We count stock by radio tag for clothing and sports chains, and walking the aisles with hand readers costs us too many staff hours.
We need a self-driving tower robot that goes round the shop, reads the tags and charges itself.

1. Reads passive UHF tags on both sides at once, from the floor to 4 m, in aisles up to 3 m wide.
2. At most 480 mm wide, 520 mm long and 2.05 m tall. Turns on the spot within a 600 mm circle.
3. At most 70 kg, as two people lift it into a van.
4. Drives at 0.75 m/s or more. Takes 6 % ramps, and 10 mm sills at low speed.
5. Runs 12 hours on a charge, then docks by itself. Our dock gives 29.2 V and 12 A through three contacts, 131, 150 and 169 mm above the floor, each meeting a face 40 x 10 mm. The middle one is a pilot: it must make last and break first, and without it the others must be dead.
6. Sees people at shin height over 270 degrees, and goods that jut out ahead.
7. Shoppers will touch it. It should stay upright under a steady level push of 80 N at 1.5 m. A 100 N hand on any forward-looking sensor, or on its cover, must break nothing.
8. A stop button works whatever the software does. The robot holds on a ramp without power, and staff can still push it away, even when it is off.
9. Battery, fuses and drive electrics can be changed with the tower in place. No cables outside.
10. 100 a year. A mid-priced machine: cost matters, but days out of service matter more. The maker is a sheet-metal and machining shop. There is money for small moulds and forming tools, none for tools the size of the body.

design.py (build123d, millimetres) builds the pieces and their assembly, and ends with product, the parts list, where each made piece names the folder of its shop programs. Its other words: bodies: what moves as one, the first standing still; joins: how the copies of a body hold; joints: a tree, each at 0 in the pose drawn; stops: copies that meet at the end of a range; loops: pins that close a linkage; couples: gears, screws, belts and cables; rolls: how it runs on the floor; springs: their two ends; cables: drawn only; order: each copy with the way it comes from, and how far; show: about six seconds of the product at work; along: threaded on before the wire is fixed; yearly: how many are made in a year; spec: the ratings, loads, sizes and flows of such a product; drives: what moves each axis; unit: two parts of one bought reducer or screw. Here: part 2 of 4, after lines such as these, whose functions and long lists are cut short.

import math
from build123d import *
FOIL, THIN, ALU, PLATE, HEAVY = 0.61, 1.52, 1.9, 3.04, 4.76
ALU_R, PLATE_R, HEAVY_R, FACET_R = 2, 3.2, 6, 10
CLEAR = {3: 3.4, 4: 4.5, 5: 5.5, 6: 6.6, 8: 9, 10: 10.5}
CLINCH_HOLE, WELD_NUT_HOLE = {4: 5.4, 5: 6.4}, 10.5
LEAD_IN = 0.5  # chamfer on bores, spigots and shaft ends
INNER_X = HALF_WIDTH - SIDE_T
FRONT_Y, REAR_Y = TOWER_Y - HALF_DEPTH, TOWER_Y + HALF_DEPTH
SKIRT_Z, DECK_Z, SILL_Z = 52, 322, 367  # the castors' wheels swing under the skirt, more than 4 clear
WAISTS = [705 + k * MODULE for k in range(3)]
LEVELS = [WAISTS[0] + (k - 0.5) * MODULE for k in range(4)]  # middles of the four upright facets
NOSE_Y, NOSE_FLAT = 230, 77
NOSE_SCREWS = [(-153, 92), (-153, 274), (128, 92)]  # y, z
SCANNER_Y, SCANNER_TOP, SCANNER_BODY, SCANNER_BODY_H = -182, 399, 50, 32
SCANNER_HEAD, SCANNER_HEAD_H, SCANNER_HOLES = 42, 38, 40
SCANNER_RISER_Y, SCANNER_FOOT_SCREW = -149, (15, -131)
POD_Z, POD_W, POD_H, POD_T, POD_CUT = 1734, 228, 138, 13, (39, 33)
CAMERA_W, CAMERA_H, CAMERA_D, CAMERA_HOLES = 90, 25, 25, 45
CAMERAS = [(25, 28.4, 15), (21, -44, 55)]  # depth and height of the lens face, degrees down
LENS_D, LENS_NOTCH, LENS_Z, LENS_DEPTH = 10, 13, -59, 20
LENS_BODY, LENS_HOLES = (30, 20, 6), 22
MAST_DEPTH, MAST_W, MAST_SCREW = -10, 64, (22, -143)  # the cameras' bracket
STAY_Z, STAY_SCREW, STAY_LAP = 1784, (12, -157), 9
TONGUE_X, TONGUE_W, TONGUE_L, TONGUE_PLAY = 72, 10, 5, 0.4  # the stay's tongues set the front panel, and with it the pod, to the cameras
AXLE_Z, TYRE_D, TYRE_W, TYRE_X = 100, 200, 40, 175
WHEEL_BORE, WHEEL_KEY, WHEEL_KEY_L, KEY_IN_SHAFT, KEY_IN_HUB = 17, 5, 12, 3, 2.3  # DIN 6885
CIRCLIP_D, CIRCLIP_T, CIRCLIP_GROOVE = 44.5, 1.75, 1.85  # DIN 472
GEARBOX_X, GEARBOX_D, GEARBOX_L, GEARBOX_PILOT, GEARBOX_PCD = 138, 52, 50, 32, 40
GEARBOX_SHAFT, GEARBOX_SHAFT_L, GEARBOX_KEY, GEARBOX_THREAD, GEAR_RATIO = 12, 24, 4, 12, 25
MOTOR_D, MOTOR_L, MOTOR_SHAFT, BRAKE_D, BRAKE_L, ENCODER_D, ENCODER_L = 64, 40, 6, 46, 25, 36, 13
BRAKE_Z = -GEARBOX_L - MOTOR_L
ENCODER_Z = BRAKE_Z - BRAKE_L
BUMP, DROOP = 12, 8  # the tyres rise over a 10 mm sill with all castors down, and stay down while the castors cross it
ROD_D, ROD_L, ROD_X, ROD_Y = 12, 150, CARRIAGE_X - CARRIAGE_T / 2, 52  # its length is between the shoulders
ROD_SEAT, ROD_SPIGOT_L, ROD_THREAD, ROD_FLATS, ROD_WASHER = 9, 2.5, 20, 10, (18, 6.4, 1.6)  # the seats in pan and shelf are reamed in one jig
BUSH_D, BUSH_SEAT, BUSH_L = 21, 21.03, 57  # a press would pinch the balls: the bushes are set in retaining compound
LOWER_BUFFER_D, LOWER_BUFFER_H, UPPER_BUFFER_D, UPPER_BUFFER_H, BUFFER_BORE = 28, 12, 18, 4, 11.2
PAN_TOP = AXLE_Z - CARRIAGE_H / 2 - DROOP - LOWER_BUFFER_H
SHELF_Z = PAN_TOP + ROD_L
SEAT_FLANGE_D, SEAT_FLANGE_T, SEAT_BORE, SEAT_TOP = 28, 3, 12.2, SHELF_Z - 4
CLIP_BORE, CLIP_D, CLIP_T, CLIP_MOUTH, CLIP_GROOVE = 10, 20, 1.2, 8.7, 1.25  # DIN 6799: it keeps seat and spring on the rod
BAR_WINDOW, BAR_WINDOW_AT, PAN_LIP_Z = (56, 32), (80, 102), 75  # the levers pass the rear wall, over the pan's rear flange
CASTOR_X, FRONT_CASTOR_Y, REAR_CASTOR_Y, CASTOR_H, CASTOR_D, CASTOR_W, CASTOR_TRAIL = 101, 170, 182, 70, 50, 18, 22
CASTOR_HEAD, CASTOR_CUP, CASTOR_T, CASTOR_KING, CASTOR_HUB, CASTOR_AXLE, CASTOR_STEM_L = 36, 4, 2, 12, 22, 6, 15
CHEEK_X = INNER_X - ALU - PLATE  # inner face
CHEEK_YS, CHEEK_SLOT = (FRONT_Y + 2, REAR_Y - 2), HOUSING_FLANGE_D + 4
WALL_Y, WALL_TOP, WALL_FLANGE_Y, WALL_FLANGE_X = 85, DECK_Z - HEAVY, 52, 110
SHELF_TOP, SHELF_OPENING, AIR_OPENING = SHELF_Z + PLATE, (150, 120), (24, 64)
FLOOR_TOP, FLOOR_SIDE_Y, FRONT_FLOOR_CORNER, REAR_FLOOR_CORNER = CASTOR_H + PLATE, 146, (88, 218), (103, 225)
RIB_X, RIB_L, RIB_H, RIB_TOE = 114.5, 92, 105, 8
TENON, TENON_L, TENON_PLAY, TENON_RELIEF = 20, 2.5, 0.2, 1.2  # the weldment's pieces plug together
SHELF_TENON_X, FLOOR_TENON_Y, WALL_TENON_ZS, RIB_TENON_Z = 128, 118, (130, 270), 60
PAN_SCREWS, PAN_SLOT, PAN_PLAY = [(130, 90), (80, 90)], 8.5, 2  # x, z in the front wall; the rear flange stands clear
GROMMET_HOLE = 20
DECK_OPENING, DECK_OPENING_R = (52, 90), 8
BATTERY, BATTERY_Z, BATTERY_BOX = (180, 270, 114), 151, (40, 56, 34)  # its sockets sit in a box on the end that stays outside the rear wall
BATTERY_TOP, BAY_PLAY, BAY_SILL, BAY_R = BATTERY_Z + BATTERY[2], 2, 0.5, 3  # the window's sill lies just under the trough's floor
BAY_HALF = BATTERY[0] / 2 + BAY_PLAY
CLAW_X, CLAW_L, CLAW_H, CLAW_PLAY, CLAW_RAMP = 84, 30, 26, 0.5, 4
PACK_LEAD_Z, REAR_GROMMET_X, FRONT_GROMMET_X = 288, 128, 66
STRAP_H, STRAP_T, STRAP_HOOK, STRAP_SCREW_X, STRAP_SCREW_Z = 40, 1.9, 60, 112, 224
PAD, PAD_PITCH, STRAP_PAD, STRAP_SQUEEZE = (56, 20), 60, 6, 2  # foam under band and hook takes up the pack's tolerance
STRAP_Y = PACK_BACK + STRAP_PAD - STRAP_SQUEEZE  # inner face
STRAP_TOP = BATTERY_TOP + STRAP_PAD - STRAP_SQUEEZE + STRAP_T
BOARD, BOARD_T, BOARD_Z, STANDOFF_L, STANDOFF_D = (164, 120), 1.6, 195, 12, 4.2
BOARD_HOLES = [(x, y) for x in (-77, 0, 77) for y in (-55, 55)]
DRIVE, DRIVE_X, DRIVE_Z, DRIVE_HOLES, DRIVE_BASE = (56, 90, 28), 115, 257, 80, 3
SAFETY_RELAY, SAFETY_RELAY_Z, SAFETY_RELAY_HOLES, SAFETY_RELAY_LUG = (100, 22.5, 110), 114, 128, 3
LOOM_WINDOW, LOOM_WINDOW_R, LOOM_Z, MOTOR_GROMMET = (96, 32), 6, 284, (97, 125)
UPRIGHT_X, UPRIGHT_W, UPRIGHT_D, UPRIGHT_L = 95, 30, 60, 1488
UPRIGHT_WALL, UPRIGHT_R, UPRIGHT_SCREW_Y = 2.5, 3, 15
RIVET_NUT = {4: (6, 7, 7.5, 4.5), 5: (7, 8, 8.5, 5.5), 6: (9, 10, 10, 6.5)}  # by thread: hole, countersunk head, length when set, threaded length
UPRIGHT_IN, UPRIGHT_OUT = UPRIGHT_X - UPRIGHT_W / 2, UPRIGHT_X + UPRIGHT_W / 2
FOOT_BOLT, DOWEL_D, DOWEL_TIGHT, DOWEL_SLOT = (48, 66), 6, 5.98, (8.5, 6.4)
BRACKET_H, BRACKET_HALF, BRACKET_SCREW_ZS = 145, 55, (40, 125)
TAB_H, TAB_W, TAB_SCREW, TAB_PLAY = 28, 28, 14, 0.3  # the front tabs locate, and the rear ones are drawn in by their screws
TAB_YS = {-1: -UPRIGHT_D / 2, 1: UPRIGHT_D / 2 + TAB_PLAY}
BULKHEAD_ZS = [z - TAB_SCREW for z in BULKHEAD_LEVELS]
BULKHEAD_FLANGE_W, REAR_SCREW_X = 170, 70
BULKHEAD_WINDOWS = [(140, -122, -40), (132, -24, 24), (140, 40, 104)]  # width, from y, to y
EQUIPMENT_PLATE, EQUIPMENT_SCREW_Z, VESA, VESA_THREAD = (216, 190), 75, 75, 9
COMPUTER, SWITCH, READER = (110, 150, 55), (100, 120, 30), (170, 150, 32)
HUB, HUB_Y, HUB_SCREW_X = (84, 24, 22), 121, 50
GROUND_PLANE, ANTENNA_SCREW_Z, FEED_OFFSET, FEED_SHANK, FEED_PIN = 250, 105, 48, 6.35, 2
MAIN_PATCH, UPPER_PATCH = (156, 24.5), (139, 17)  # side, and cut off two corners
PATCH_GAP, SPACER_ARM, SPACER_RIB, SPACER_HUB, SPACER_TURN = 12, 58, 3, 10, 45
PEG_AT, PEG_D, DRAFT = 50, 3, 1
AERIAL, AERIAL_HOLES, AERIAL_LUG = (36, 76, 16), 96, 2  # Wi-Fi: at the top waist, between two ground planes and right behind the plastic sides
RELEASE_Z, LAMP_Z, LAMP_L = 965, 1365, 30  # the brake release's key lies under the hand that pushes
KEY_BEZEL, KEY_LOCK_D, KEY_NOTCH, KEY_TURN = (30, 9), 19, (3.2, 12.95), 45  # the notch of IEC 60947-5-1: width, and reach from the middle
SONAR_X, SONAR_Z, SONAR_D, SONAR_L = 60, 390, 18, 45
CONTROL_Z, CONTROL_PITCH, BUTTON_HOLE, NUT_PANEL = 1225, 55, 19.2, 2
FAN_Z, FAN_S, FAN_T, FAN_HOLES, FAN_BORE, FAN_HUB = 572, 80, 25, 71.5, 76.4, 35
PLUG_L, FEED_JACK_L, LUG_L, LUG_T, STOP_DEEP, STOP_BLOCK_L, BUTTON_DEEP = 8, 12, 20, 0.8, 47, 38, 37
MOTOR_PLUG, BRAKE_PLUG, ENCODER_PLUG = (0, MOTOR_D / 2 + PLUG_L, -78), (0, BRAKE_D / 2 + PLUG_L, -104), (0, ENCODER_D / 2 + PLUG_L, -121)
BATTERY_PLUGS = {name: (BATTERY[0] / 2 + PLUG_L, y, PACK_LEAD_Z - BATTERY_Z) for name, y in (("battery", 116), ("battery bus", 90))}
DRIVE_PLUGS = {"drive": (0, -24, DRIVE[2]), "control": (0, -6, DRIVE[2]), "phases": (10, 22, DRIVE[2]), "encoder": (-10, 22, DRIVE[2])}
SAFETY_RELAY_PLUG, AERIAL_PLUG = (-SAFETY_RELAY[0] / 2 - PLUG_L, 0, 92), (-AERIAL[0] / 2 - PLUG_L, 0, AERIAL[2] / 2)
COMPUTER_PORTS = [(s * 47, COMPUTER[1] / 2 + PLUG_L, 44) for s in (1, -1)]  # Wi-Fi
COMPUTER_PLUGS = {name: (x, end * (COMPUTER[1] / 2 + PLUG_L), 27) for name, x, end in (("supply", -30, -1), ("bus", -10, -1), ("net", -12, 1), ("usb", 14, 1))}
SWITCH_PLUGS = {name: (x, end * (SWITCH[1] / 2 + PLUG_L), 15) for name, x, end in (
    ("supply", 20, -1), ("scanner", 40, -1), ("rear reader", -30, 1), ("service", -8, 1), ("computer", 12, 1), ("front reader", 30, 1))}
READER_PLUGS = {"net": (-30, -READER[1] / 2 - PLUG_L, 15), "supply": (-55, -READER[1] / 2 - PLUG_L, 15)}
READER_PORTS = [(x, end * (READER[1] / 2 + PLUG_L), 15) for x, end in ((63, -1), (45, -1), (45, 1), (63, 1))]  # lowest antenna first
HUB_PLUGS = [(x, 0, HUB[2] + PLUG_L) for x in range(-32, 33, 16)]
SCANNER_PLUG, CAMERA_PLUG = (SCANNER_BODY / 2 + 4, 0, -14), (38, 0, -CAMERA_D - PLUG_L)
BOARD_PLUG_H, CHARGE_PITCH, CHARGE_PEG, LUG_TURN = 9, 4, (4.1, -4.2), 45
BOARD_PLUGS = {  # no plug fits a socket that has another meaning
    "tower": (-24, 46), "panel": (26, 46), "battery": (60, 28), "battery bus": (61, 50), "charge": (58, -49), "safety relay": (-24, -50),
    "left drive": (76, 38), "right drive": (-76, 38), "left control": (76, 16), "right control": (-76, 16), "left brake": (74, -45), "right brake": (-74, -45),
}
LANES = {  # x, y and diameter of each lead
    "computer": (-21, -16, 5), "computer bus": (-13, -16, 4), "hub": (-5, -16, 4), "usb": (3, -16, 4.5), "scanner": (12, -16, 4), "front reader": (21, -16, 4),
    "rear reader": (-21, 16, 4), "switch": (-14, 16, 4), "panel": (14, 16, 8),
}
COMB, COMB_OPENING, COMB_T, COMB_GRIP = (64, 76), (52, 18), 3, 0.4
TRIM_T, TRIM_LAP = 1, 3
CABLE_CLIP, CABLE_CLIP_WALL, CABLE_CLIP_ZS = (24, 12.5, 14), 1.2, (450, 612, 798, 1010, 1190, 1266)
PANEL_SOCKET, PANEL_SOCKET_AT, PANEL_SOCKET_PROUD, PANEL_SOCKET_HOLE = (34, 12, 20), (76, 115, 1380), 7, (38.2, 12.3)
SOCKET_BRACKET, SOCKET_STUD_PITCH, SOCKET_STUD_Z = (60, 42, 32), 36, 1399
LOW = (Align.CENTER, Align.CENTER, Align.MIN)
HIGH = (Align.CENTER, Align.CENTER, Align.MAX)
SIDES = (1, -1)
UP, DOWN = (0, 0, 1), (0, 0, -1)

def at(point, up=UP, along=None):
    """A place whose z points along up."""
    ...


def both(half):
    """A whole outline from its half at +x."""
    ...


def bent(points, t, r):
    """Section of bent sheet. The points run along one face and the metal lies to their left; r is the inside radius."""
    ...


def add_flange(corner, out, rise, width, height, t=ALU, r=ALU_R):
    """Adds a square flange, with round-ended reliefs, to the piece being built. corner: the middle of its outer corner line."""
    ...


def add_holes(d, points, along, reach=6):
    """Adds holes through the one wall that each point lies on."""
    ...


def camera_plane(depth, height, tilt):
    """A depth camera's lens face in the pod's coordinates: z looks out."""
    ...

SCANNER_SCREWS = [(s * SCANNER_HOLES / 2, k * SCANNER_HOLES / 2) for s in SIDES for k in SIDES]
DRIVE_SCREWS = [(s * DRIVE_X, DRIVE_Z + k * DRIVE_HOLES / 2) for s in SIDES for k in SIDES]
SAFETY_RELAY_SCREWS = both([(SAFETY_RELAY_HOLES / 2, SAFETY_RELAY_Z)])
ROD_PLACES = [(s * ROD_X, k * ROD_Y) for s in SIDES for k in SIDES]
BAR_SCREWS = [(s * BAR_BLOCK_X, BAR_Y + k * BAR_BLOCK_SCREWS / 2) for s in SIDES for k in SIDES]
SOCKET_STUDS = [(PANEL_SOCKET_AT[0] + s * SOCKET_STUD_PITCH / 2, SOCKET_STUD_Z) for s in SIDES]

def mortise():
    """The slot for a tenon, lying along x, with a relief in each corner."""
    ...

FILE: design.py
def cross_wall(openings, castor_y, corner, nuts=()):
    """A cross wall with the floor for two castors, drawn as the rear one. Its tenons in the cheeks keep the four castors in one plane."""
    under_top, reach = WALL_TOP - PLATE, CHEEK_X + TENON_L
    with BuildPart() as half:
        line = [(WALL_FLANGE_Y, under_top), (WALL_Y, under_top), (WALL_Y, CASTOR_H), (NOSE_Y, CASTOR_H)]
        extrude(Plane.YZ * bent(line, PLATE, PLATE_R), reach, both=True)
        with BuildSketch(Plane.YZ.offset(CHEEK_X), Plane.YZ.offset(-reach)):  # the edges are cut back, but for the tenons
            Rectangle(NOSE_Y, DECK_Z, align=Align.MIN)
            with Locations(*[(WALL_Y, z) for z in WALL_TENON_ZS], (FLOOR_TENON_Y, CASTOR_H)):
                Rectangle(TENON, TENON, mode=Mode.SUBTRACT)
        extrude(amount=TENON_L, mode=Mode.SUBTRACT)
        with BuildSketch():
            Polygon(*both([(reach, 0), (reach, FLOOR_SIDE_Y), (CHEEK_X, FLOOR_SIDE_Y), corner]), align=None)
        extrude(amount=DECK_Z, mode=Mode.INTERSECT)
        with BuildSketch(Plane.XY.offset(under_top - PLATE_R - 1)):  # lets a driver down to the rods
            with GridLocations(2 * CHEEK_X, 0, 2, 1):
                Rectangle(2 * (CHEEK_X - WALL_FLANGE_X), 2 * NOSE_Y)
        extrude(amount=10, mode=Mode.SUBTRACT)
        with BuildSketch(Plane.XZ.offset(-WALL_Y)):
            add(openings)
            with Locations(*both([(SHELF_TENON_X, SHELF_Z + PLATE / 2)])):
                add(mortise())
            with Locations(*both([(RIB_X, FLOOR_TOP + RIB_TENON_Z)])):
                add(mortise(), rotation=90)
        extrude(amount=-PLATE, mode=Mode.SUBTRACT)
        add_holes(CLEAR[10], [(s * CASTOR_X, castor_y, CASTOR_H) for s in SIDES], (0, 0, 1))
        if nuts:
            add_holes(CLINCH_HOLE[5], [(x, y, CASTOR_H) for x, y in nuts], (0, 0, 1))
        add_holes(WELD_NUT_HOLE, [(x, y, WALL_TOP) for x, y in both([FOOT_BOLT])], (0, 0, 1))
    return half.part


def make_chassis_half():
    """The rear half. The battery slides in through its wall, and its floor carries the anti-roll bar."""
    with BuildSketch() as openings:
        with Locations((0, BATTERY_Z - BAY_SILL)):
            RectangleRounded(2 * BAY_HALF, BAY_SILL + BATTERY[2] + BAY_PLAY, BAY_R, align=(Align.CENTER, Align.MIN))
        with Locations(*both([BAR_WINDOW_AT])):  # the fan's air enters here too
            RectangleRounded(*BAR_WINDOW, 8)
        with Locations((REAR_GROMMET_X, PACK_LEAD_Z)):
            Circle(GROMMET_HOLE / 2)
        with Locations(*both([(STRAP_SCREW_X, STRAP_SCREW_Z)])):
            Circle(CLINCH_HOLE[5] / 2)
    return cross_wall(openings.sketch, REAR_CASTOR_Y, REAR_FLOOR_CORNER, BAR_SCREWS)


def make_front_chassis_half():
    """Its wall carries the electrics and the belly pan. It is fitted half a turn round."""
    with BuildSketch() as openings:
        with Locations((0, LOOM_Z)):
            RectangleRounded(*LOOM_WINDOW, LOOM_WINDOW_R)
        with Locations((-FRONT_GROMMET_X, PACK_LEAD_Z), *both([MOTOR_GROMMET])):
            Circle(GROMMET_HOLE / 2)
        with Locations(*[(x, BOARD_Z + y) for x, y in BOARD_HOLES]):
            Circle(STANDOFF_D / 2)
        with Locations(*DRIVE_SCREWS, *SAFETY_RELAY_SCREWS):
            Circle(CLINCH_HOLE[4] / 2)
        with Locations(*both(PAN_SCREWS)):  # the rods set the pan's height
            SlotOverall(PAN_SLOT, CLEAR[5], rotation=90)
        with Locations(*both([(CLAW_X, BATTERY_TOP + CLAW_H / 2)])):
            add(mortise(), rotation=90)
    return cross_wall(openings.sketch, FRONT_CASTOR_Y, FRONT_FLOOR_CORNER)


def make_castor_rib():
    """Carries the floor beside a castor back to the wall. Its clipped corner clears the bend."""
    clip = PLATE_R + 2
    with BuildPart() as rib:
        with BuildSketch():
            Polygon((clip, 0), (RIB_L, 0), (RIB_L, RIB_TOE), (RIB_TOE, RIB_H), (0, RIB_H), (0, clip), align=None)
            with Locations((0, RIB_TENON_Z)):
                Rectangle(2 * TENON_L, TENON)
        extrude(amount=PLATE)
    return rib.part


def make_chassis_cheek():
    """Drawn lying: x along the robot, y up."""
    with BuildPart() as cheek:
        with BuildSketch():
            with Locations((CHEEK_YS[0], SKIRT_Z)):
                RectangleRounded(CHEEK_YS[1] - CHEEK_YS[0], WALL_TOP - SKIRT_Z, 4, align=Align.MIN)
            SlotCenterToCenter(2 * (AXLE_Z + BUMP), CHEEK_SLOT, rotation=90, mode=Mode.SUBTRACT)
            with Locations((0, (SHELF_TOP + WALL_TOP) / 2)):  # reaches the looms
                RectangleRounded(130, 76, 10, mode=Mode.SUBTRACT)
            with Locations(*NOSE_SCREWS):
                Circle(CLINCH_HOLE[4] / 2, mode=Mode.SUBTRACT)
            with Locations(*both([(WALL_Y + PLATE / 2, z) for z in WALL_TENON_ZS])):
                add(mortise(), rotation=90, mode=Mode.SUBTRACT)
            with Locations(*both([(FLOOR_TENON_Y, CASTOR_H + PLATE / 2)])):
                add(mortise(), mode=Mode.SUBTRACT)
        extrude(amount=PLATE)
    return cheek.part


def make_electronics_shelf():
    """Ties the walls together. The battery lies in its trough, and the strips beside it seat the rods' upper ends."""
    side = BAY_HALF + PLATE
    with BuildPart() as shelf:
        line = both([(CHEEK_X, SHELF_Z), (side, SHELF_Z), (side, BATTERY_Z - PLATE)])[::-1]
        extrude(Plane.XZ * bent(line, PLATE, PLATE_R), WALL_Y + TENON_L, both=True)
        with BuildSketch():
            Rectangle(2 * CHEEK_X, 2 * WALL_Y)
            with GridLocations(2 * SHELF_TENON_X, 0, 2, 1):
                Rectangle(TENON, 2 * (WALL_Y + TENON_L))
            with Locations(*ROD_PLACES):
                Circle(ROD_SEAT / 2, mode=Mode.SUBTRACT)  # reamed after welding
            with GridLocations(2 * ROD_X, 0, 2, 1):
                RectangleRounded(*AIR_OPENING, 8, mode=Mode.SUBTRACT)  # the fan's air rises beside the battery
            RectangleRounded(*SHELF_OPENING, 10, mode=Mode.SUBTRACT)  # a hand for the motors' plugs
        extrude(amount=DECK_Z, mode=Mode.INTERSECT)
    return shelf.part


def make_battery_claw():
    """Stands on the front wall and keeps that end of the battery down. x runs back from the wall, y up from the battery's top."""
    with BuildPart() as claw:
        with BuildSketch():
            Polygon((0, CLAW_PLAY), (CLAW_L / 2, CLAW_PLAY), (CLAW_L, CLAW_RAMP), (CLAW_L, CLAW_H / 2), (CLAW_L / 2, CLAW_H), (0, CLAW_H), align=None)
            with Locations((0, CLAW_H / 2)):
                Rectangle(2 * TENON_L, TENON)
        extrude(amount=PLATE)
    return claw.part


def make_belly_pan():
    under, top, rear = PAN_TOP - PLATE, PAN_SCREWS[0][1] + 12, WALL_Y - PAN_PLAY
    with BuildPart() as pan:
        extrude(Plane.YZ * bent([(-WALL_Y, top), (-WALL_Y, under), (rear, under), (rear, PAN_LIP_Z)], PLATE, PLATE_R), CHEEK_X - PAN_PLAY, both=True)
        add_holes(ROD_SEAT, [(x, y, PAN_TOP) for x, y in ROD_PLACES], (0, 0, 1))  # reamed
        add_holes(CLINCH_HOLE[5], [(x, -WALL_Y, z) for x, z in both(PAN_SCREWS)], (0, 1, 0))
    return pan.part


def make_battery_strap():
    wall, side, end = WALL_Y + PLATE, BATTERY[0] / 2 + 0.5, STRAP_SCREW_X + 12
    with BuildPart() as strap:
        plan = both([(end, wall), (side, wall), (side, STRAP_Y)])[::-1]
        extrude(Plane.XY.offset(STRAP_SCREW_Z - STRAP_H / 2) * bent(plan, STRAP_T, ALU_R), STRAP_TOP - STRAP_SCREW_Z + STRAP_H / 2, dir=(0, 0, 1))
        with BuildSketch(Plane.XY.offset(STRAP_SCREW_Z + STRAP_H / 2)):  # above the band, only the hook is left
            Rectangle(2 * end + 2, 2 * NOSE_Y)
            Rectangle(STRAP_HOOK, 2 * NOSE_Y, mode=Mode.SUBTRACT)
        extrude(amount=BATTERY[2], mode=Mode.SUBTRACT)
        add_flange((0, STRAP_Y + STRAP_T, STRAP_TOP), (0, 0, 1), (0, -1, 0), STRAP_HOOK, TAB_H, t=STRAP_T)
        add_holes(CLEAR[5], [(x, wall, z) for x, z in both([(STRAP_SCREW_X, STRAP_SCREW_Z)])], (0, 1, 0))
    return strap.part


def make_battery_pad():
    with BuildPart() as pad:
        with BuildSketch():
            RectangleRounded(*PAD, 4)
        extrude(amount=STRAP_PAD)
    return pad.part


def make_power_board():
    with BuildPart() as board:
        with BuildSketch():
            Rectangle(*BOARD)
            with Locations(*BOARD_HOLES):
                Circle(1.6, mode=Mode.SUBTRACT)
            with Locations(BOARD_PLUGS["charge"]), Locations(CHARGE_PEG):  # the socket's polarising peg
                Circle(0.9, mode=Mode.SUBTRACT)
        extrude(amount=BOARD_T)
    return board.part


# ---------------------------------------------------------------- tower frame


def upright_holes():
    """Thread and place of each rivet nut's hole, seen from the upright's foot. Both narrow faces are drilled alike, so one piece serves both sides."""
    tabs = [SILL_Z + TAB_SCREW, STAY_Z + TAB_SCREW, *[z + ALU - TAB_SCREW for z in BULKHEAD_ZS]]
    plates = [z + k * EQUIPMENT_SCREW_Z for z in WAISTS[:2] for k in SIDES]
    outer = [(s * UPRIGHT_SCREW_Y, z + k * ANTENNA_SCREW_Z) for z in LEVELS for s in SIDES for k in SIDES]
    outer += [(0, WAISTS[2] + k * AERIAL_HOLES / 2) for k in SIDES]
    return [*[(4, at((UPRIGHT_W / 2, y, z - DECK_Z), (1, 0, 0))) for y, z in outer],
            *[(5, at((0, k * UPRIGHT_D / 2, z - DECK_Z), (0, k, 0))) for k in SIDES for z in sorted(tabs + plates)],
            *[(6, at((-UPRIGHT_W / 2, k * UPRIGHT_SCREW_Y, z), (-1, 0, 0))) for k in SIDES for z in BRACKET_SCREW_ZS]]


def make_upright():
    """Aluminium tube 30 x 60, drilled in a jig: its holes set the height of all that the tower carries."""
    with BuildPart() as upright:
        with BuildSketch():
            RectangleRounded(UPRIGHT_W, UPRIGHT_D, UPRIGHT_R)
            offset(amount=-UPRIGHT_WALL, mode=Mode.SUBTRACT)
        extrude(amount=UPRIGHT_L)
        for d, (hole, head, *_) in RIVET_NUT.items():
            with Locations(*[place for size, place in upright_holes() if size == d]):
                Cylinder(hole / 2, 2 * UPRIGHT_WALL, align=HIGH, mode=Mode.SUBTRACT)
                Cone(hole / 2, head / 2, (head - hole) / 2, align=HIGH, mode=Mode.SUBTRACT)
    return upright.part


def make_neck_bracket():
    """The gusset that bolts one upright down through the deck."""
    toe, wing = DECK_OPENING[0] / 2 + 4, FOOT_BOLT[1] + 12
    with BuildPart() as bracket:
        extrude(Plane.XZ * bent([(toe, 0), (UPRIGHT_IN, 0), (UPRIGHT_IN, BRACKET_H)], HEAVY, HEAVY_R), wing, both=True)
        with BuildSketch(Plane.XY.offset(HEAVY)):
            edge = [(FOOT_BOLT[0] + 10, wing), (FOOT_BOLT[0] + 18, BRACKET_HALF), (UPRIGHT_IN, BRACKET_HALF), (UPRIGHT_IN, wing)]
            Polygon(*edge, align=None)
            mirror(about=Plane.XZ)
        extrude(amount=BRACKET_H, both=True, mode=Mode.SUBTRACT)
        with BuildSketch(Plane.YZ.offset(UPRIGHT_IN)):
            Polygon((BRACKET_HALF, 30), (BRACKET_HALF, BRACKET_H), (UPRIGHT_D / 2, BRACKET_H), align=None)
            mirror(about=Plane.YZ)
            with Locations(*[(k * UPRIGHT_SCREW_Y, z) for k in SIDES for z in BRACKET_SCREW_ZS]):
                Circle(CLEAR[6] / 2)
        extrude(amount=-HEAVY, mode=Mode.SUBTRACT)
        add_holes(CLEAR[8], [(FOOT_BOLT[0], k * FOOT_BOLT[1], 0) for k in SIDES], (0, 0, 1))
        with BuildSketch():  # the dowels set the tower's heading, and leave the frame's width free
            with Locations((FOOT_BOLT[0], 0)):
                SlotOverall(*DOWEL_SLOT)
        extrude(amount=HEAVY, mode=Mode.SUBTRACT)
    return bracket.part


def make_bulkhead():
    """Ties the uprights together and backs the folded panels. The top one also carries the cameras and their hub."""
    front, rear, side, root = FRONT_Y + ALU, REAR_Y - ALU, UPRIGHT_X + TAB_W / 2, UPRIGHT_X - TAB_W / 2 - ALU
    end = BULKHEAD_FLANGE_W / 2
    with BuildPart() as bulkhead:
        with BuildSketch():
            Polygon(*both([(end, front), (end, front + 10), (side, front + 60), (side, TAB_YS[-1]), (root, TAB_YS[-1]),
                           (root, TAB_YS[1]), (side, TAB_YS[1]), (side, rear - 60), (end, rear - 10), (end, rear)]), align=None)
            for width, y0, y1 in BULKHEAD_WINDOWS:
                with Locations((0, (y0 + y1) / 2)):
                    RectangleRounded(width, y1 - y0, 6, mode=Mode.SUBTRACT)
            with Locations(*both([MAST_SCREW, (HUB_SCREW_X, HUB_Y)])):
                Circle(CLINCH_HOLE[4] / 2, mode=Mode.SUBTRACT)
        extrude(amount=ALU)
        add_flange((0, front, 0), (0, -1, 0), (0, 0, 1), BULKHEAD_FLANGE_W, TAB_H)
        add_flange((0, rear, 0), (0, 1, 0), (0, 0, 1), BULKHEAD_FLANGE_W, TAB_H)
        add_holes(CLINCH_HOLE[4], [(0, front, TAB_SCREW), *[(s * REAR_SCREW_X, rear, TAB_SCREW) for s in SIDES]], (0, 1, 0))
        for s in SIDES:
            for k, y in TAB_YS.items():
                add_flange((s * UPRIGHT_X, y, ALU), (0, -k, 0), (0, 0, -1), TAB_W, TAB_H - 2)
                add_holes(CLEAR[5], [(s * UPRIGHT_X, y, ALU - TAB_SCREW)], (0, 1, 0))
    return bulkhead.part


def make_equipment_plate():
    """Spreads a unit's heat into the uprights. Its inner holes are VESA 75."""
    with BuildPart() as plate:
        with BuildSketch():
            RectangleRounded(*EQUIPMENT_PLATE, 6)
            with GridLocations(2 * UPRIGHT_X, 2 * EQUIPMENT_SCREW_Z, 2, 2):
                Circle(CLEAR[5] / 2, mode=Mode.SUBTRACT)
            with GridLocations(VESA, VESA, 2, 2):
                Circle(CLEAR[4] / 2, mode=Mode.SUBTRACT)
        extrude(amount=PLATE)
    return plate.part


def make_scanner_bracket():
    floor = SILL_Z + ALU
    line = [(SCANNER_Y - SCANNER_BODY / 2 - 2, SCANNER_TOP), (SCANNER_RISER_Y, SCANNER_TOP), (SCANNER_RISER_Y, floor), (SCANNER_FOOT_SCREW[1] + 10, floor)]
    with BuildPart() as bracket:
        extrude(Plane.YZ * bent(line, PLATE, PLATE_R), SCANNER_BODY / 2 + 2, both=True)
        add_holes(CLEAR[3], [(x, SCANNER_Y + y, SCANNER_TOP) for x, y in SCANNER_SCREWS], (0, 0, 1))
        add_holes(CLEAR[4], [(x, y, floor) for x, y in both([SCANNER_FOOT_SCREW])], (0, 0, 1))
    return bracket.part


def make_camera_bracket():
    """A folded strip that aims both depth cameras, in the pod's coordinates."""
    upper, lower = (camera_plane(*camera).offset(-CAMERA_D) for camera in CAMERAS)
    foot, top = BULKHEAD_ZS[-1] + ALU - POD_Z, STAY_Z - POD_Z
    knee = lower.origin + lower.y_dir * ((MAST_DEPTH - lower.origin.Z) / lower.y_dir.Z)
    crown = upper.origin + upper.y_dir * ((top - upper.origin.Y) / upper.y_dir.Y)
    facets = [knee, lower.origin + lower.y_dir * 17, upper.origin - upper.y_dir * 20, crown]
    with BuildPart() as bracket:
        line = [(FRONT_Y - MAST_SCREW[1] - 14, foot), (MAST_DEPTH, foot), *[(p.Z, p.Y) for p in facets], (FRONT_Y - STAY_SCREW[1] - STAY_LAP, top)]
        extrude(Plane.ZY * bent(line, ALU, ALU_R), MAST_W / 2, both=True)
        for back in (upper, lower):
            add_holes(CLEAR[3], [back.origin + Vector(s * CAMERA_HOLES / 2, 0, 0) for s in SIDES], back.z_dir, reach=3)
        add_holes(CLEAR[3], [(s * LENS_HOLES / 2, LENS_Z, MAST_DEPTH) for s in SIDES], (0, 0, 1))
        add_holes(CLEAR[4], [(x, foot, FRONT_Y - y) for x, y in both([MAST_SCREW])], (0, 1, 0))
        add_holes(CLINCH_HOLE[4], [(x, top, FRONT_Y - y) for x, y in both([STAY_SCREW])], (0, 1, 0), reach=3)
    return bracket.part


def make_camera_stay():
    """Ties the top of the cameras' bracket back to both uprights. The front panel goes onto its tongues and stops on its edge."""
    back, side, root = -UPRIGHT_D / 2, UPRIGHT_X + TAB_W / 2, UPRIGHT_X - TAB_W / 2
    (x, y), front, half = STAY_SCREW, FRONT_Y + ALU, TONGUE_W / 2
    tongue = both([(half, 1), (half, 1 - TONGUE_L), (half - 1, -TONGUE_L)])
    with BuildPart() as stay:
        with BuildSketch(Plane.XY.offset(STAY_Z)):
            Polygon(*both([(TONGUE_X + TONGUE_W, front), (side, back - 30), (side, back), (root, back), (root, back - 20), (2 * x, y + 25)]), align=None)
            with Locations(*both([(TONGUE_X, front)])):
                Polygon(*tongue[::-1], align=None)
        extrude(amount=ALU)
        for s in SIDES:
            add_flange((s * UPRIGHT_X, back, STAY_Z), (0, 1, 0), (0, 0, 1), TAB_W, TAB_H - 2)
            add_holes(CLEAR[5], [(s * UPRIGHT_X, back, STAY_Z + TAB_SCREW)], (0, 1, 0))
            add_holes(CLEAR[4], [(s * x, y, STAY_Z)], (0, 0, 1))
    return stay.part


def make_cable_comb():
    """Lies over a bulkhead's middle window. Each plug passes its opening, and the lead is pushed sideways into a keyhole that grips it."""
    with BuildPart() as comb:
        with BuildSketch():
            RectangleRounded(*COMB, 4)
            RectangleRounded(*COMB_OPENING, 1, mode=Mode.SUBTRACT)
            for x, y, d in LANES.values():
                with Locations((x, y)):
                    Circle((d - COMB_GRIP) / 2, mode=Mode.SUBTRACT)
                with Locations((x, y / 2)):
                    Rectangle(d / 2, abs(y), mode=Mode.SUBTRACT)
        extrude(amount=COMB_T)
    return comb.part


def make_socket_bracket():
    """Holds the rear panel's socket upright."""
    (width, reach, height), (x, y, z), back = SOCKET_BRACKET, PANEL_SOCKET_AT, REAR_Y - ALU
    with BuildPart() as bracket:
        extrude(Plane.YZ.offset(x) * bent([(back - reach, z - ALU), (back, z - ALU), (back, z - ALU + height)], ALU, ALU_R), width / 2, both=True)
        with Locations((x, y, z)):
            Box(*PANEL_SOCKET_HOLE, ALU, align=HIGH, mode=Mode.SUBTRACT)
        add_holes(CLEAR[4], [(stud_x, back, stud_z) for stud_x, stud_z in SOCKET_STUDS], (0, 1, 0))
    return bracket.part


# ---------------------------------------------------------------- antenna


def make_ground_plane():
    with BuildPart() as plane:
        with BuildSketch():
            RectangleRounded(GROUND_PLANE, GROUND_PLANE, 8)
            Circle(2, mode=Mode.SUBTRACT)  # flush stud M4
            with Locations((-FEED_OFFSET, 0)):
                Circle(CLEAR[6] / 2, mode=Mode.SUBTRACT)
            with GridLocations(2 * UPRIGHT_SCREW_Y, 2 * ANTENNA_SCREW_Z, 2, 2):
                Circle(CLEAR[4] / 2, mode=Mode.SUBTRACT)
        extrude(amount=THIN)
    return plane.part

def patch(side, cut, fed):
    """A square with two opposite corners cut off, which makes the wave circular."""
    h = side / 2
    with BuildPart() as sheet:
        with BuildSketch():
            Polygon((h, h), (cut - h, h), (-h, h - cut), (-h, -h), (h - cut, -h), (h, cut - h), align=None)
            Circle(CLEAR[4] / 2, mode=Mode.SUBTRACT)
            with PolarLocations(PEG_AT, 2, SPACER_TURN):
                Circle(PEG_D / 2 + 0.15, mode=Mode.SUBTRACT)
            if fed:
                with Locations((-FEED_OFFSET, 0)):
                    Circle(FEED_PIN / 2 + 0.1, mode=Mode.SUBTRACT)
        extrude(amount=FOIL)
    return sheet.part


def make_main_patch():
    return patch(*MAIN_PATCH, fed=True)


def make_upper_patch():
    return patch(*UPPER_PATCH, fed=False)


def make_patch_spacer():
    """A cross that stacks: its pegs pass through the patch into the next one."""
    lean = PATCH_GAP * math.tan(math.radians(DRAFT))
    with BuildPart() as spacer:
        with BuildSketch() as cross:
            Rectangle(2 * SPACER_ARM, SPACER_RIB)
            Rectangle(SPACER_RIB, 2 * SPACER_ARM)
            Circle(SPACER_HUB / 2)
            with PolarLocations(PEG_AT, 2):
                Circle(PEG_D + 0.7)
            fillet([v for v in cross.vertices() if Vector(v).length < SPACER_ARM], 1)
        extrude(amount=PATCH_GAP, taper=DRAFT)
        Cone(CLEAR[4] / 2 + lean, CLEAR[4] / 2, PATCH_GAP, align=LOW, mode=Mode.SUBTRACT)
        with PolarLocations(PEG_AT, 2):
            Cylinder(PEG_D / 2, PATCH_GAP + 2.5, align=LOW)
            Cone(PEG_D / 2 + 0.2, PEG_D / 2 + 0.05, PATCH_GAP - 2.5, align=LOW, mode=Mode.SUBTRACT)
    return spacer.part


# ---------------------------------------------------------------- standard parts


def screw(d, length, head_d, head_h, key, domed):
    with BuildPart() as part:
        Cylinder(d / 2, length, align=HIGH)
        chamfer(part.edges().sort_by(Axis.Z)[0], 0.1 * d)
        with BuildSketch(Plane.XZ):
            with BuildLine():
                if domed:
                    Polyline((0.22 * head_d, head_h), (0, head_h), (0, 0), (head_d / 2, 0), (head_d / 2, 0.15 * head_h))
                    RadiusArc((0.22 * head_d, head_h), (head_d / 2, 0.15 * head_h), 0.6 * head_d)
                else:
                    Polyline((0, head_h), (0, 0), (head_d / 2, 0), (head_d / 2, 0.9 * head_h), (0.45 * head_d, head_h), close=True)
            make_face()
        revolve(axis=Axis.Z)
        with BuildSketch(Plane.XY.offset(head_h)):
            RegularPolygon(key / 2, 6, major_radius=False)
        extrude(amount=-0.55 * head_h, mode=Mode.SUBTRACT)
    return part.part


def cap_screw(d, length):
    """ISO 4762"""
    head_d, key = {4: (7, 3), 5: (8.5, 4), 6: (10, 5), 8: (13, 6)}[d]
    return screw(d, length, head_d, d, key, domed=False)


def button_screw(d, length):
    """ISO 7380"""
    head_d, key = {3: (5.7, 2), 4: (7.6, 2.5), 5: (9.5, 3), 6: (10.5, 4)}[d]
    return screw(d, length, head_d, 0.55 * d, key, domed=True)


def flanged_screw(length):
    """ISO 7380-2, M4"""
    with BuildPart() as part:
        add(button_screw(4, length))
        Cylinder(4.7, 0.8, align=LOW)
    return part.part


def make_fan_screw():
    with BuildPart() as part:
        Cylinder(4.55, 4, align=LOW)
        fillet(part.edges().sort_by(Axis.Z)[-1], 1.6)
        Cylinder(2.4, 5.7, align=HIGH)
        with Locations((0, 0, -5.7)):
            Cone(0.5, 2.4, 3.8, align=HIGH)
        with Locations((0, 0, 4)):
            Box(4.6, 1, 2, align=HIGH, mode=Mode.SUBTRACT)
            Box(1, 4.6, 2, align=HIGH, mode=Mode.SUBTRACT)
    return part.part


def lock_nut(d):
    """ISO 10511"""
    flats, body, height = {4: (7, 3.2, 5), 10: (16, 8.4, 11.4)}[d]
    with BuildPart() as nut:
        with BuildSketch():
            RegularPolygon(flats / 2, 6, major_radius=False)
        extrude(amount=body)
        with Locations((0, 0, body)):
            Cone(0.47 * flats, 0.4 * flats, height - body, align=LOW)
        Hole(d / 2)
    return nut.part


def clinch_nut(d):
    body_d, height = {4: (7.9, 2), 5: (8.7, 2)}[d]
    with BuildPart() as nut:
        Cylinder(body_d / 2, height, align=LOW)
        Cylinder(CLINCH_HOLE[d] / 2, 0.9, align=HIGH)
        Hole(d / 2)
    return nut.part


def make_weld_nut():
    with BuildPart() as nut:
        with BuildSketch():
            RegularPolygon(7, 6, major_radius=False)
        extrude(amount=5.6)
        Cylinder(WELD_NUT_HOLE / 2 - 0.1, 0.9, align=HIGH)
        Hole(4)
    return nut.part


def pin(d, length):
    with BuildPart() as part:
        Cylinder(d / 2, length, align=LOW)
        chamfer(part.edges().sort_by(Axis.Z)[-1], 0.1 * d)
    return part.part


def sleeve(d, bore, length, align=LOW):
    with BuildPart() as part:
        Cylinder(d / 2, length, align=align)
        Hole(bore / 2)
    return part.part


def rivet_nut(d):
    """Its small countersunk head lies flush at z = 0."""
    hole, head, length, threaded = RIVET_NUT[d]
    with BuildPart() as nut:
        Cylinder(hole / 2, length, align=HIGH)
        chamfer(nut.edges().sort_by(Axis.Z)[0], 0.4)
        Cone(hole / 2, head / 2, (head - hole) / 2, align=HIGH)
        Hole(d / 2)
        Cylinder(0.4 * hole, length - threaded, align=HIGH, mode=Mode.SUBTRACT)
    return nut.part


def make_grommet():
    """A nylon snap bushing; its barrel is slit into four fingers."""
    hole = GROMMET_HOLE / 2
    with BuildPart() as grommet:
        with BuildSketch(Plane.XZ):
            Polygon((hole - 1.5, 1.5), (hole + 1.5, 1.5), (hole + 1.5, 0), (hole, 0), (hole, -PLATE), (hole + 0.5, -PLATE), (hole - 0.5, -7), (hole - 1.5, -7), align=None)
        revolve(axis=Axis.Z)
        with PolarLocations(hole, 4):
            Box(4, 1.5, 7, align=HIGH, mode=Mode.SUBTRACT)
    return grommet.part


def edge_trim(opening, r, t):
    """A U-strip that grips the edge of an opening."""
    with BuildPart() as trim:
        for grow, mode in ((TRIM_LAP, Mode.ADD), (-TRIM_T, Mode.SUBTRACT)):
            with BuildSketch(Plane.XY.offset(-TRIM_T)):
                RectangleRounded(*opening, r)
                offset(amount=grow)
            extrude(amount=t + 2 * TRIM_T, mode=mode)
        with BuildSketch():
            Rectangle(2 * INNER_X, 2 * NOSE_Y)
            RectangleRounded(*opening, r, mode=Mode.SUBTRACT)
        extrude(amount=t, mode=Mode.SUBTRACT)
    return trim.part


def make_circlip():
    outer = CIRCLIP_D / 2
    with BuildPart() as ring:
        with BuildSketch():
            Circle(outer)
            with Locations((0, -0.8)):
                Circle(outer - 3.3, mode=Mode.SUBTRACT)
            with Locations(*both([(6, -18)])):
                Circle(2.6)
                Circle(1.25, mode=Mode.SUBTRACT)
            Rectangle(7.1, CIRCLIP_D, align=(Align.CENTER, Align.MAX), mode=Mode.SUBTRACT)
        extrude(amount=CIRCLIP_T)
    return ring.part


def make_rod_clip():
    """DIN 6799. Its mouth looks toward +x."""
    with BuildPart() as clip:
        with BuildSketch():
            Circle(CLIP_D / 2)
            Circle(CLIP_BORE / 2, mode=Mode.SUBTRACT)
            Rectangle(CLIP_D, CLIP_MOUTH, align=(Align.MIN, Align.CENTER), mode=Mode.SUBTRACT)
        extrude(amount=CLIP_T)
    return clip.part


def make_cable_clip():
    """Its adhesive foot lies at y = 0, and its gate snaps shut over the leads."""
    width, depth, length = CABLE_CLIP
    with BuildPart() as clip:
        with BuildSketch():
            RectangleRounded(width, depth, 2, align=(Align.CENTER, Align.MAX))
            offset(amount=-CABLE_CLIP_WALL, mode=Mode.SUBTRACT)
            with Locations((-width / 2, 3 - depth)):
                Rectangle(4 * CABLE_CLIP_WALL, 0.5, mode=Mode.SUBTRACT)
        extrude(amount=length / 2, both=True)
    return clip.part


def make_wheel_key():
    with BuildPart() as key:
        with BuildSketch():
            SlotOverall(WHEEL_KEY_L, WHEEL_KEY)
        extrude(amount=WHEEL_KEY)
    return key.part


def make_ball_bush():
    with BuildPart() as bush:
        Cylinder(BUSH_D / 2, BUSH_L, align=LOW)
        chamfer(bush.edges().filter_by(GeomType.CIRCLE), 0.4)
        with Locations((0, 0, 0), (0, 0, BUSH_L - 0.6)):  # the seals lie inside the sleeve
            Cylinder(8.7, 0.6, align=LOW, mode=Mode.SUBTRACT)
        Hole(ROD_D / 2 + 0.02)
    return bush.part


def make_guide_rod():
    """Its lower shoulder lies at z = 0. The spanner flats end under the lower buffer."""
    with BuildPart() as rod:
        Cylinder(ROD_D / 2, ROD_L, align=LOW)
        with Locations((0, 0, ROD_L / 2)):
            Cylinder((ROD_SEAT - 0.02) / 2, ROD_L + 2 * ROD_SPIGOT_L)
        chamfer([e for e in rod.edges().filter_by(GeomType.CIRCLE) if e.radius > ROD_SEAT / 2 or not -1 < e.arc_center.Z < ROD_L + 1], LEAD_IN)
        with Locations((0, 0, -ROD_SPIGOT_L), (0, 0, ROD_L + ROD_SPIGOT_L - ROD_THREAD)):
            Cylinder(3, ROD_THREAD, align=LOW, mode=Mode.SUBTRACT)
        with Locations((0, 0, LOWER_BUFFER_H / 2)), GridLocations(ROD_FLATS + ROD_D, 0, 2, 1):
            Box(ROD_D, ROD_D, 8, mode=Mode.SUBTRACT)
        with BuildSketch(Plane.XY.offset(SEAT_TOP + CLIP_T - PAN_TOP)):  # groove for the clip
            Circle(ROD_D)
            Circle(CLIP_BORE / 2, mode=Mode.SUBTRACT)
        extrude(amount=-CLIP_GROOVE, mode=Mode.SUBTRACT)
    return rod.part


def make_ring_terminal():
    with BuildPart() as terminal:
        with BuildSketch():
            Circle(4.2)
            Rectangle(11, 4.5, align=(Align.MIN, Align.CENTER))
            Circle(2.15, mode=Mode.SUBTRACT)
        extrude(amount=LUG_T)
        with Locations(at((9, 0, 2.5), (1, 0, 0))):
            Cylinder(2.5, LUG_L - 9, align=LOW)
    return terminal.part


# ---------------------------------------------------------------- gear motor: z runs outward from the gearbox's face


def make_gearbox_housing():
    with BuildPart() as housing:
        Cylinder(GEARBOX_D / 2, GEARBOX_L, align=HIGH)
        Cylinder((GEARBOX_PILOT - 0.03) / 2, 3, align=LOW)
        chamfer(housing.edges().sort_by(Axis.Z)[-1], LEAD_IN)
        with Locations((0, 0, -16)):
            Cylinder(GEARBOX_D / 2 - 4, GEARBOX_L, align=HIGH, mode=Mode.SUBTRACT)
        Hole(GEARBOX_SHAFT / 2 + 0.02)
        with PolarLocations(GEARBOX_PCD / 2, 4):
            Cylinder(2.5, GEARBOX_THREAD, align=HIGH, mode=Mode.SUBTRACT)
    return housing.part


def make_gearbox_output():
    """Planet carriers and keyed shaft."""
    with BuildPart() as output:
        with Locations((0, 0, -16.1)):
            Cylinder(GEARBOX_D / 2 - 5, GEARBOX_L - 16.2, align=HIGH)
            Cylinder((GEARBOX_SHAFT - 0.02) / 2, GEARBOX_SHAFT_L + 16.1, align=LOW)
        chamfer(output.edges().sort_by(Axis.Z)[-1], LEAD_IN)
        with Locations((0, 0, -GEARBOX_L)):
            Cylinder(5.5, 13, align=LOW, mode=Mode.SUBTRACT)
        with BuildSketch(Plane.YZ):
            with Locations((0, 11)):
                SlotOverall(12, GEARBOX_KEY, rotation=90)
        extrude(amount=GEARBOX_SHAFT / 2 + 1.5)
    return output.part


def make_motor_stator():
    with BuildPart() as stator:
        with Locations((0, 0, -GEARBOX_L)):
            Cylinder(MOTOR_D / 2, MOTOR_L, align=HIGH)
        chamfer(stator.edges().filter_by(GeomType.CIRCLE), 1.5)
        with Locations((0, 0, -GEARBOX_L - MOTOR_L / 2)):
            Cylinder(20.5, MOTOR_L - 12, mode=Mode.SUBTRACT)
        Hole(MOTOR_SHAFT / 2 + 0.02)
        with Locations(MOTOR_PLUG):
            Box(20, PLUG_L + 2, 16, align=(Align.CENTER, Align.MAX, Align.CENTER))
    return stator.part


def make_motor_rotor():
    """Magnets, shaft and sun pinion."""
    with BuildPart() as rotor:
        with Locations((0, 0, -GEARBOX_L - MOTOR_L / 2)):
            Cylinder(20, MOTOR_L - 12.2)
        with Locations((0, 0, 12 - GEARBOX_L)):
            Cylinder(5, 11, align=HIGH)
            Cylinder(MOTOR_SHAFT / 2, MOTOR_L + BRAKE_L + ENCODER_L + 9, align=HIGH)
    return rotor.part


def can(d, length, top, room_d, room_l, plug):
    """A closed housing round a disc on the motor's rear shaft, with its socket."""
    with BuildPart() as housing:
        with Locations((0, 0, top)):
            Cylinder(d / 2, length, align=HIGH)
        with Locations((0, 0, top - 2)):
            Cylinder(room_d / 2, room_l, align=HIGH, mode=Mode.SUBTRACT)
        Hole(MOTOR_SHAFT / 2 + 0.3)
        with Locations(plug):
            Box(12, PLUG_L + 2, 10, align=(Align.CENTER, Align.MAX, Align.CENTER))
    return housing.part


def disc(d, t, top):
    with BuildPart() as part:
        with Locations((0, 0, top)):
            Cylinder(d / 2, t, align=HIGH)
            Hole(MOTOR_SHAFT / 2)
    return part.part


def make_brake_body():
    return can(BRAKE_D, BRAKE_L, BRAKE_Z, BRAKE_D - 8, 5.4, BRAKE_PLUG)


def make_brake_disc():
    return disc(BRAKE_D - 10, 5, BRAKE_Z - 2.2)


def make_encoder_housing():
    return can(ENCODER_D, ENCODER_L, ENCODER_Z, ENCODER_D - 5, 9, ENCODER_PLUG)


def make_encoder_disc():
    return disc(ENCODER_D - 8, 1, ENCODER_Z - 6)


# ---------------------------------------------------------------- castor: its head seats at z = 0, the wheel trails toward +x


def make_castor_head():
    with BuildPart() as head:
        Cylinder(CASTOR_HEAD / 2, CASTOR_CUP, align=HIGH)
        fillet(head.edges().sort_by(Axis.Z)[-1], CASTOR_CUP / 2)
        Cylinder(CASTOR_KING / 2, CASTOR_CUP + CASTOR_T + 2.4, align=HIGH)
        with Locations((0, 0, -CASTOR_CUP - CASTOR_T - 0.4)):
            Cylinder(CASTOR_KING / 2 + 2.5, 2, align=HIGH)  # the king pin's riveted end
        Cylinder(5, CASTOR_STEM_L, align=LOW)
        chamfer(head.edges().sort_by(Axis.Z)[-1], 1)
    return head.part


def make_castor_fork():
    top, axle = -CASTOR_CUP - 0.2, CASTOR_D / 2 - CASTOR_H
    with BuildPart() as fork:
        with BuildSketch(Plane.XY.offset(top)):
            Circle(CASTOR_HEAD / 2)
            Rectangle(0.7 * CASTOR_HEAD, CASTOR_HUB + 2 * CASTOR_T)
        extrude(amount=-CASTOR_T)
        for s in SIDES:
            with BuildSketch(Plane.XZ.offset(s * (CASTOR_HUB + CASTOR_T) / 2)):
                with Locations((0, top - CASTOR_T / 2)):
                    Rectangle(0.7 * CASTOR_HEAD, CASTOR_T)
                with Locations((CASTOR_TRAIL, axle)):
                    Circle(1.3 * CASTOR_AXLE)
                make_hull()
            extrude(amount=CASTOR_T / 2, both=True)
        with Locations(at((CASTOR_TRAIL, 0, axle), (0, 1, 0))):
            Cylinder(0.85 * CASTOR_AXLE, CASTOR_HUB + 2 * CASTOR_T + 0.8 * CASTOR_AXLE)
            Cylinder(0.85 * CASTOR_AXLE, CASTOR_HUB, mode=Mode.SUBTRACT)
            Cylinder(CASTOR_AXLE / 2, CASTOR_HUB)
        Cylinder(CASTOR_KING / 2 + 0.1, 2 * (CASTOR_T - top), mode=Mode.SUBTRACT)
    return fork.part


def make_castor_wheel():
    with BuildPart() as wheel:
        with Locations(at((CASTOR_TRAIL, 0, CASTOR_D / 2 - CASTOR_H), (0, 1, 0))):
            Cylinder(CASTOR_D / 2, CASTOR_W)
            fillet(wheel.edges().filter_by(GeomType.CIRCLE), 0.2 * CASTOR_W)
            Cylinder(0.37 * CASTOR_D, CASTOR_W, mode=Mode.SUBTRACT)
            Cylinder(0.37 * CASTOR_D, CASTOR_W / 2)
            Cylinder(1.15 * CASTOR_AXLE, CASTOR_HUB - 0.4)
            Cylinder(CASTOR_AXLE / 2 + 0.1, CASTOR_HUB, mode=Mode.SUBTRACT)
    return wheel.part


# ---------------------------------------------------------------- electric units; only the scanner's head and the lenses show


def make_battery():
    with BuildPart() as pack:
        Box(*BATTERY, align=LOW)
        fillet(pack.edges(), 4)
        with Locations((BATTERY[0] / 2, BATTERY[1] / 2 - 4, BATTERY[2] - 4)):
            Box(*BATTERY_BOX[:2], BATTERY_BOX[2] + 4, align=(Align.MAX, Align.MAX, Align.MIN))
        with Locations(*[at(p, (1, 0, 0), (0, 1, 0)) for p in BATTERY_PLUGS.values()]):
            Box(20, 14, PLUG_L, align=HIGH)
    return pack.part


def make_servo_drive():
    with BuildPart() as drive:
        Box(*DRIVE[:2], DRIVE_BASE, align=LOW)
        Box(DRIVE[0] - 2, DRIVE_HOLES - 12, DRIVE[2] - 6, align=LOW)
        with Locations(*DRIVE_PLUGS.values()):
            Box(14, 10, 7, align=HIGH)
        with GridLocations(0, DRIVE_HOLES, 1, 2):
            Hole(CLEAR[4] / 2)
    return drive.part


def make_safety_relay():
    with BuildPart() as relay:
        Box(*SAFETY_RELAY, align=LOW)
        Box(SAFETY_RELAY_HOLES + 12, 12, SAFETY_RELAY_LUG, align=LOW)
        with Locations(at(SAFETY_RELAY_PLUG, (-1, 0, 0), UP)):
            Box(30, 20, PLUG_L, align=HIGH)
        with GridLocations(SAFETY_RELAY_HOLES, 0, 2, 1):
            Cylinder(CLEAR[4] / 2, SAFETY_RELAY_LUG, align=LOW, mode=Mode.SUBTRACT)
    return relay.part


def add_case(size, plugs):
    """Adds a case that stands on its VESA 75 holes, with sockets in its upper and lower edge."""
    Box(*size, align=LOW)
    with GridLocations(VESA, VESA, 2, 2):
        Cylinder(2, VESA_THREAD, align=LOW, mode=Mode.SUBTRACT)
    with Locations(*[at(p, (0, p[1], 0), (1, 0, 0)) for p in plugs.values()]):
        Box(12, 11, PLUG_L, align=HIGH)


def add_fins(size):
    with Locations((0, 0, size[2])), GridLocations(8, 0, int(size[0] / 8) - 3, 1):
        Box(4, size[1], 5, align=HIGH, mode=Mode.SUBTRACT)


def make_computer():
    with BuildPart() as computer:
        add_case(COMPUTER, COMPUTER_PLUGS)
        add_fins(COMPUTER)
        with Locations(*[at(p, (0, 1, 0)) for p in COMPUTER_PORTS]):  # SMA
            Cylinder(4, PLUG_L, align=HIGH)
    return computer.part


def make_aerial():
    with BuildPart() as aerial:
        Box(*AERIAL, align=LOW)
        fillet(aerial.edges().group_by(Axis.Z)[-1], 4)
        with BuildSketch():
            SlotCenterToCenter(AERIAL_HOLES, 14, rotation=90)
            with GridLocations(0, AERIAL_HOLES, 1, 2):
                Circle(CLEAR[4] / 2, mode=Mode.SUBTRACT)
        extrude(amount=AERIAL_LUG)
        with Locations(at(AERIAL_PLUG, (-1, 0, 0))):  # SMA
            Cylinder(4, PLUG_L, align=HIGH)
    return aerial.part


def make_switch():
    with BuildPart() as switch:
        add_case(SWITCH, SWITCH_PLUGS)
    return switch.part


def make_reader():
    with BuildPart() as reader:
        add_case(READER, READER_PLUGS)
        add_fins(READER)
        with Locations(*[at(p, (0, p[1], 0)) for p in READER_PORTS]):  # SMA
            Cylinder(4, PLUG_L, align=HIGH)
    return reader.part


def make_usb_hub():
    with BuildPart() as hub:
        Box(*HUB, align=LOW)
        Box(2 * HUB_SCREW_X + 14, HUB[1], 2, align=LOW)
        with Locations(*HUB_PLUGS):
            Box(12, 6, PLUG_L, align=HIGH)
        with GridLocations(2 * HUB_SCREW_X, 0, 2, 1):
            Hole(CLEAR[4] / 2)
    return hub.part


def make_scanner():
    """Hangs upside down from z = 0."""
    with BuildPart() as scanner:
        with BuildSketch():
            RectangleRounded(SCANNER_BODY, SCANNER_BODY, 3)
        extrude(amount=-SCANNER_BODY_H)
        with Locations((0, 0, -SCANNER_BODY_H)):
            Cone(SCANNER_HEAD / 2 - 1.5, SCANNER_HEAD / 2, SCANNER_HEAD_H, align=HIGH)
        fillet(scanner.edges().sort_by(Axis.Z)[0], 3)
        with Locations((0, 0, SCANNER_PLUG[2])):
            Cylinder(4.5, 2 * SCANNER_PLUG[0], rotation=(0, 90, 0))
        with Locations(*SCANNER_SCREWS):
            Cylinder(1.5, 6, align=HIGH, mode=Mode.SUBTRACT)
    return scanner.part


def make_depth_camera():
    with BuildPart() as camera:
        with BuildSketch():
            RectangleRounded(CAMERA_W, CAMERA_H, 6)
        extrude(amount=-CAMERA_D)
        with Locations((-32, 0), (-17, 0), (12, 0), (33, 0)):  # colour lens, imager, projector, imager
            Cylinder(4.5, 0.6, align=HIGH, mode=Mode.SUBTRACT)
        with Locations(CAMERA_PLUG):
            Box(6, 11, PLUG_L, align=LOW)
        with Locations(*[(s * CAMERA_HOLES / 2, 0, -CAMERA_D) for s in SIDES]):
            Cylinder(1.5, 5, align=LOW, mode=Mode.SUBTRACT)
    return camera.part


def make_colour_camera():
    with BuildPart() as camera:
        Box(*LENS_BODY, align=LOW)
        Cylinder(LENS_D / 2, LENS_DEPTH - MAST_DEPTH, align=LOW)
        with Locations((0, 0, LENS_DEPTH - MAST_DEPTH)):
            Cone(2.5, LENS_D / 2 - 1, 1.5, align=HIGH, mode=Mode.SUBTRACT)
        with GridLocations(LENS_HOLES, 0, 2, 1):
            Cylinder(1.5, 5, align=LOW, mode=Mode.SUBTRACT)
    return camera.part


def make_feed_jack():
    """An SMA bulkhead jack, 1/4-36, whose long pin is the antenna's probe. Its collar lies on the ground plane's front."""
    with BuildPart() as jack:
        Cylinder(4.5, 2, align=LOW)
        Cylinder(FEED_SHANK / 2, FEED_JACK_L, align=HIGH)
        Cylinder(2, PATCH_GAP, align=LOW)
        Cylinder(FEED_PIN / 2, PATCH_GAP + 2, align=LOW)
    return jack.part


def make_fan_frame():
    with BuildPart() as frame:
        with BuildSketch(Plane.XY, Plane.XY.offset(FAN_T - 4)):
            RectangleRounded(FAN_S, FAN_S, 3.5)
        extrude(amount=4)
        Cylinder(FAN_S / 2 - 0.2, FAN_T, align=LOW)
        Hole(FAN_BORE / 2)
        Cylinder(FAN_HUB / 2, 3, align=LOW)
        Box(FAN_S - 1, 4, 3, align=LOW)
        Box(4, FAN_S - 1, 3, align=LOW)
        with GridLocations(FAN_HOLES, FAN_HOLES, 2, 2):
            Hole(2.15)
    return frame.part


def make_fan_rotor():
    with BuildPart() as rotor:
        with Locations((0, 0, 3.4)):
            Cylinder(FAN_HUB / 2, FAN_T - 4, align=LOW)
        with Locations((0, 0, 14)), PolarLocations(FAN_HUB / 2 + 8, 7):
            Box(21, 22, 1.2, rotation=(50, 0, 0))
    return rotor.part


def make_stop_body():
    with BuildPart() as body:
        Cylinder(14.75, 11, align=LOW)
        fillet(body.edges().sort_by(Axis.Z)[-1], 1.2)
        Cylinder(11, 13, align=HIGH)
        with Locations((0, 0, 11)):
            Cylinder(9.15, 6, align=HIGH, mode=Mode.SUBTRACT)
    return body.part


def make_stop_head():
    with BuildPart() as head:
        with Locations((0, 0, 20)):
            Cylinder(20, 19, align=LOW)
        fillet(head.edges().sort_by(Axis.Z)[-1], 9.5)
        with Locations((0, 0, 10)):
            Cylinder(9, 12, align=LOW)
    return head.part


def make_stop_contacts():
    with BuildPart() as contacts:
        with Locations((0, 0, -13)):
            Box(29.5, 29.5, 6, align=HIGH)
            with GridLocations(10, 0, 2, 1):
                Box(9.7, STOP_BLOCK_L, STOP_DEEP - 13, align=HIGH)
    return contacts.part


def make_stop_nut():
    with BuildPart() as nut:
        with Locations((0, 0, -NUT_PANEL)):
            Cylinder(14.5, 6, align=HIGH)
            Hole(11)
            with PolarLocations(14.5, 12):
                Hole(1.45)
    return nut.part


def make_key_switch_body():
    (bezel_d, bezel_h), (notch_w, notch_reach) = KEY_BEZEL, KEY_NOTCH
    with BuildPart() as body:
        Cylinder(bezel_d / 2, bezel_h, align=LOW)
        chamfer(body.edges().sort_by(Axis.Z)[-1], 1.5)
        Cylinder(11, 13, align=HIGH)
        Box(notch_w - 0.2, notch_reach - 0.25, 1.6, align=(Align.CENTER, Align.MIN, Align.MAX))  # its lug keeps it from turning
        with Locations((0, 0, 2)):
            Cylinder(KEY_LOCK_D / 2 + 0.15, bezel_h, align=LOW, mode=Mode.SUBTRACT)
    return body.part


def make_key_switch_lock():
    """The barrel, with its key drawn out."""
    with BuildPart() as lock:
        with Locations((0, 0, 2)):
            Cylinder(KEY_LOCK_D / 2, KEY_BEZEL[1] - 1.5, align=LOW)
        chamfer(lock.edges().sort_by(Axis.Z)[-1], 0.6)
        with Locations((0, 0, 4)):
            Box(2, 8, KEY_BEZEL[1], align=LOW, mode=Mode.SUBTRACT)
    return lock.part


def panel_nut(d, flats, height):
    with BuildPart() as nut:
        with BuildSketch(Plane.XY.offset(-NUT_PANEL)):
            RegularPolygon(flats / 2, 6, major_radius=False)
            Circle(d / 2, mode=Mode.SUBTRACT)
        extrude(amount=-height)
    return nut.part


def make_button_body():
    with BuildPart() as body:
        Cylinder(11, 2, align=LOW)
        chamfer(body.edges().sort_by(Axis.Z)[-1], 0.8)
        Cylinder(9.5, 16, align=HIGH)
        Cylinder(8.5, BUTTON_DEEP - 7, align=HIGH)
        with GridLocations(4.75, 0, 3, 1):
            Box(0.5, 2.8, BUTTON_DEEP, align=HIGH)
        with Locations((0, 0, -3)):
            Cylinder(7.35, 6, align=LOW, mode=Mode.SUBTRACT)
    return body.part


def make_button_cap():
    with BuildPart() as cap:
        with Locations((0, 0, -0.5)):
            Cylinder(7.25, 2.8, align=LOW)
    return cap.part


def make_lamp_body():
    with BuildPart() as body:
        Cylinder(12.5, 2.2, align=LOW)
        chamfer(body.edges().sort_by(Axis.Z)[-1], 0.8)
        Cylinder(11, LAMP_L, align=HIGH)
        Cylinder(7.5, 2.2, align=LOW, mode=Mode.SUBTRACT)
    return body.part


def make_lamp_lens():
    with BuildPart() as lens:
        Cylinder(7.5, 4.2, align=LOW)
        fillet(lens.edges().sort_by(Axis.Z)[-1], 1.9)
    return lens.part


def make_sonar():
    with BuildPart() as sonar:
        with BuildSketch():
            RegularPolygon(12, 6, major_radius=False)
        extrude(amount=4)
        with Locations((0, 0, 6)):
            Cylinder(SONAR_D / 2, SONAR_L + 6, align=HIGH)
            Cylinder(SONAR_D / 2 - 2, 0.5, align=HIGH, mode=Mode.SUBTRACT)
    return sonar.part


def make_service_socket():
    with BuildPart() as socket:
        Cylinder(14, 3, align=LOW)
        Cylinder(11, 14, align=HIGH)
        Cylinder(10, BUTTON_DEEP, align=HIGH)
        with Locations((0, 0, 3)):
            Box(12, 9, 14, align=HIGH, mode=Mode.SUBTRACT)
    return socket.part


def make_panel_socket():
    """It snaps up through its bracket, whose top lies at z = 0, and latches the keyed plug."""
    (length, width, height), hole = PANEL_SOCKET, PANEL_SOCKET_HOLE[0] / 2
    root = PANEL_SOCKET_PROUD - height
    with BuildPart() as socket:
        with Locations((0, 0, PANEL_SOCKET_PROUD)):
            Box(*PANEL_SOCKET, align=HIGH)
            Box(length - 2, width - 4, 8, align=HIGH, mode=Mode.SUBTRACT)
        with Locations((0, 0, -ALU)):  # the ledges under the bracket
            Box(length, width + 4, 1.5, align=HIGH)
        with BuildSketch(Plane.XZ):  # the two ears
            Polygon((0, root), (hole - 0.1, root), (hole - 0.1, 0), (hole + 0.5, 0), (hole - 0.5, 4), (hole - 1.1, 4), (hole - 1.1, root + 2), (0, root + 2), align=None)
            mirror(about=Plane.YZ)
        extrude(amount=2.5, both=True)
    return socket.part


# ---------------------------------------------------------------- where each copy sits, and the order of assembly

PLACES, BODIES, JOINS, FRAME_NUTS = {}, {"base": []}, [], {1: [], -1: []}
HALF_TURNS = [Location(), Rot(0, 0, 180)]  # left or rear, then right or front
HANDS = ("left", "right")
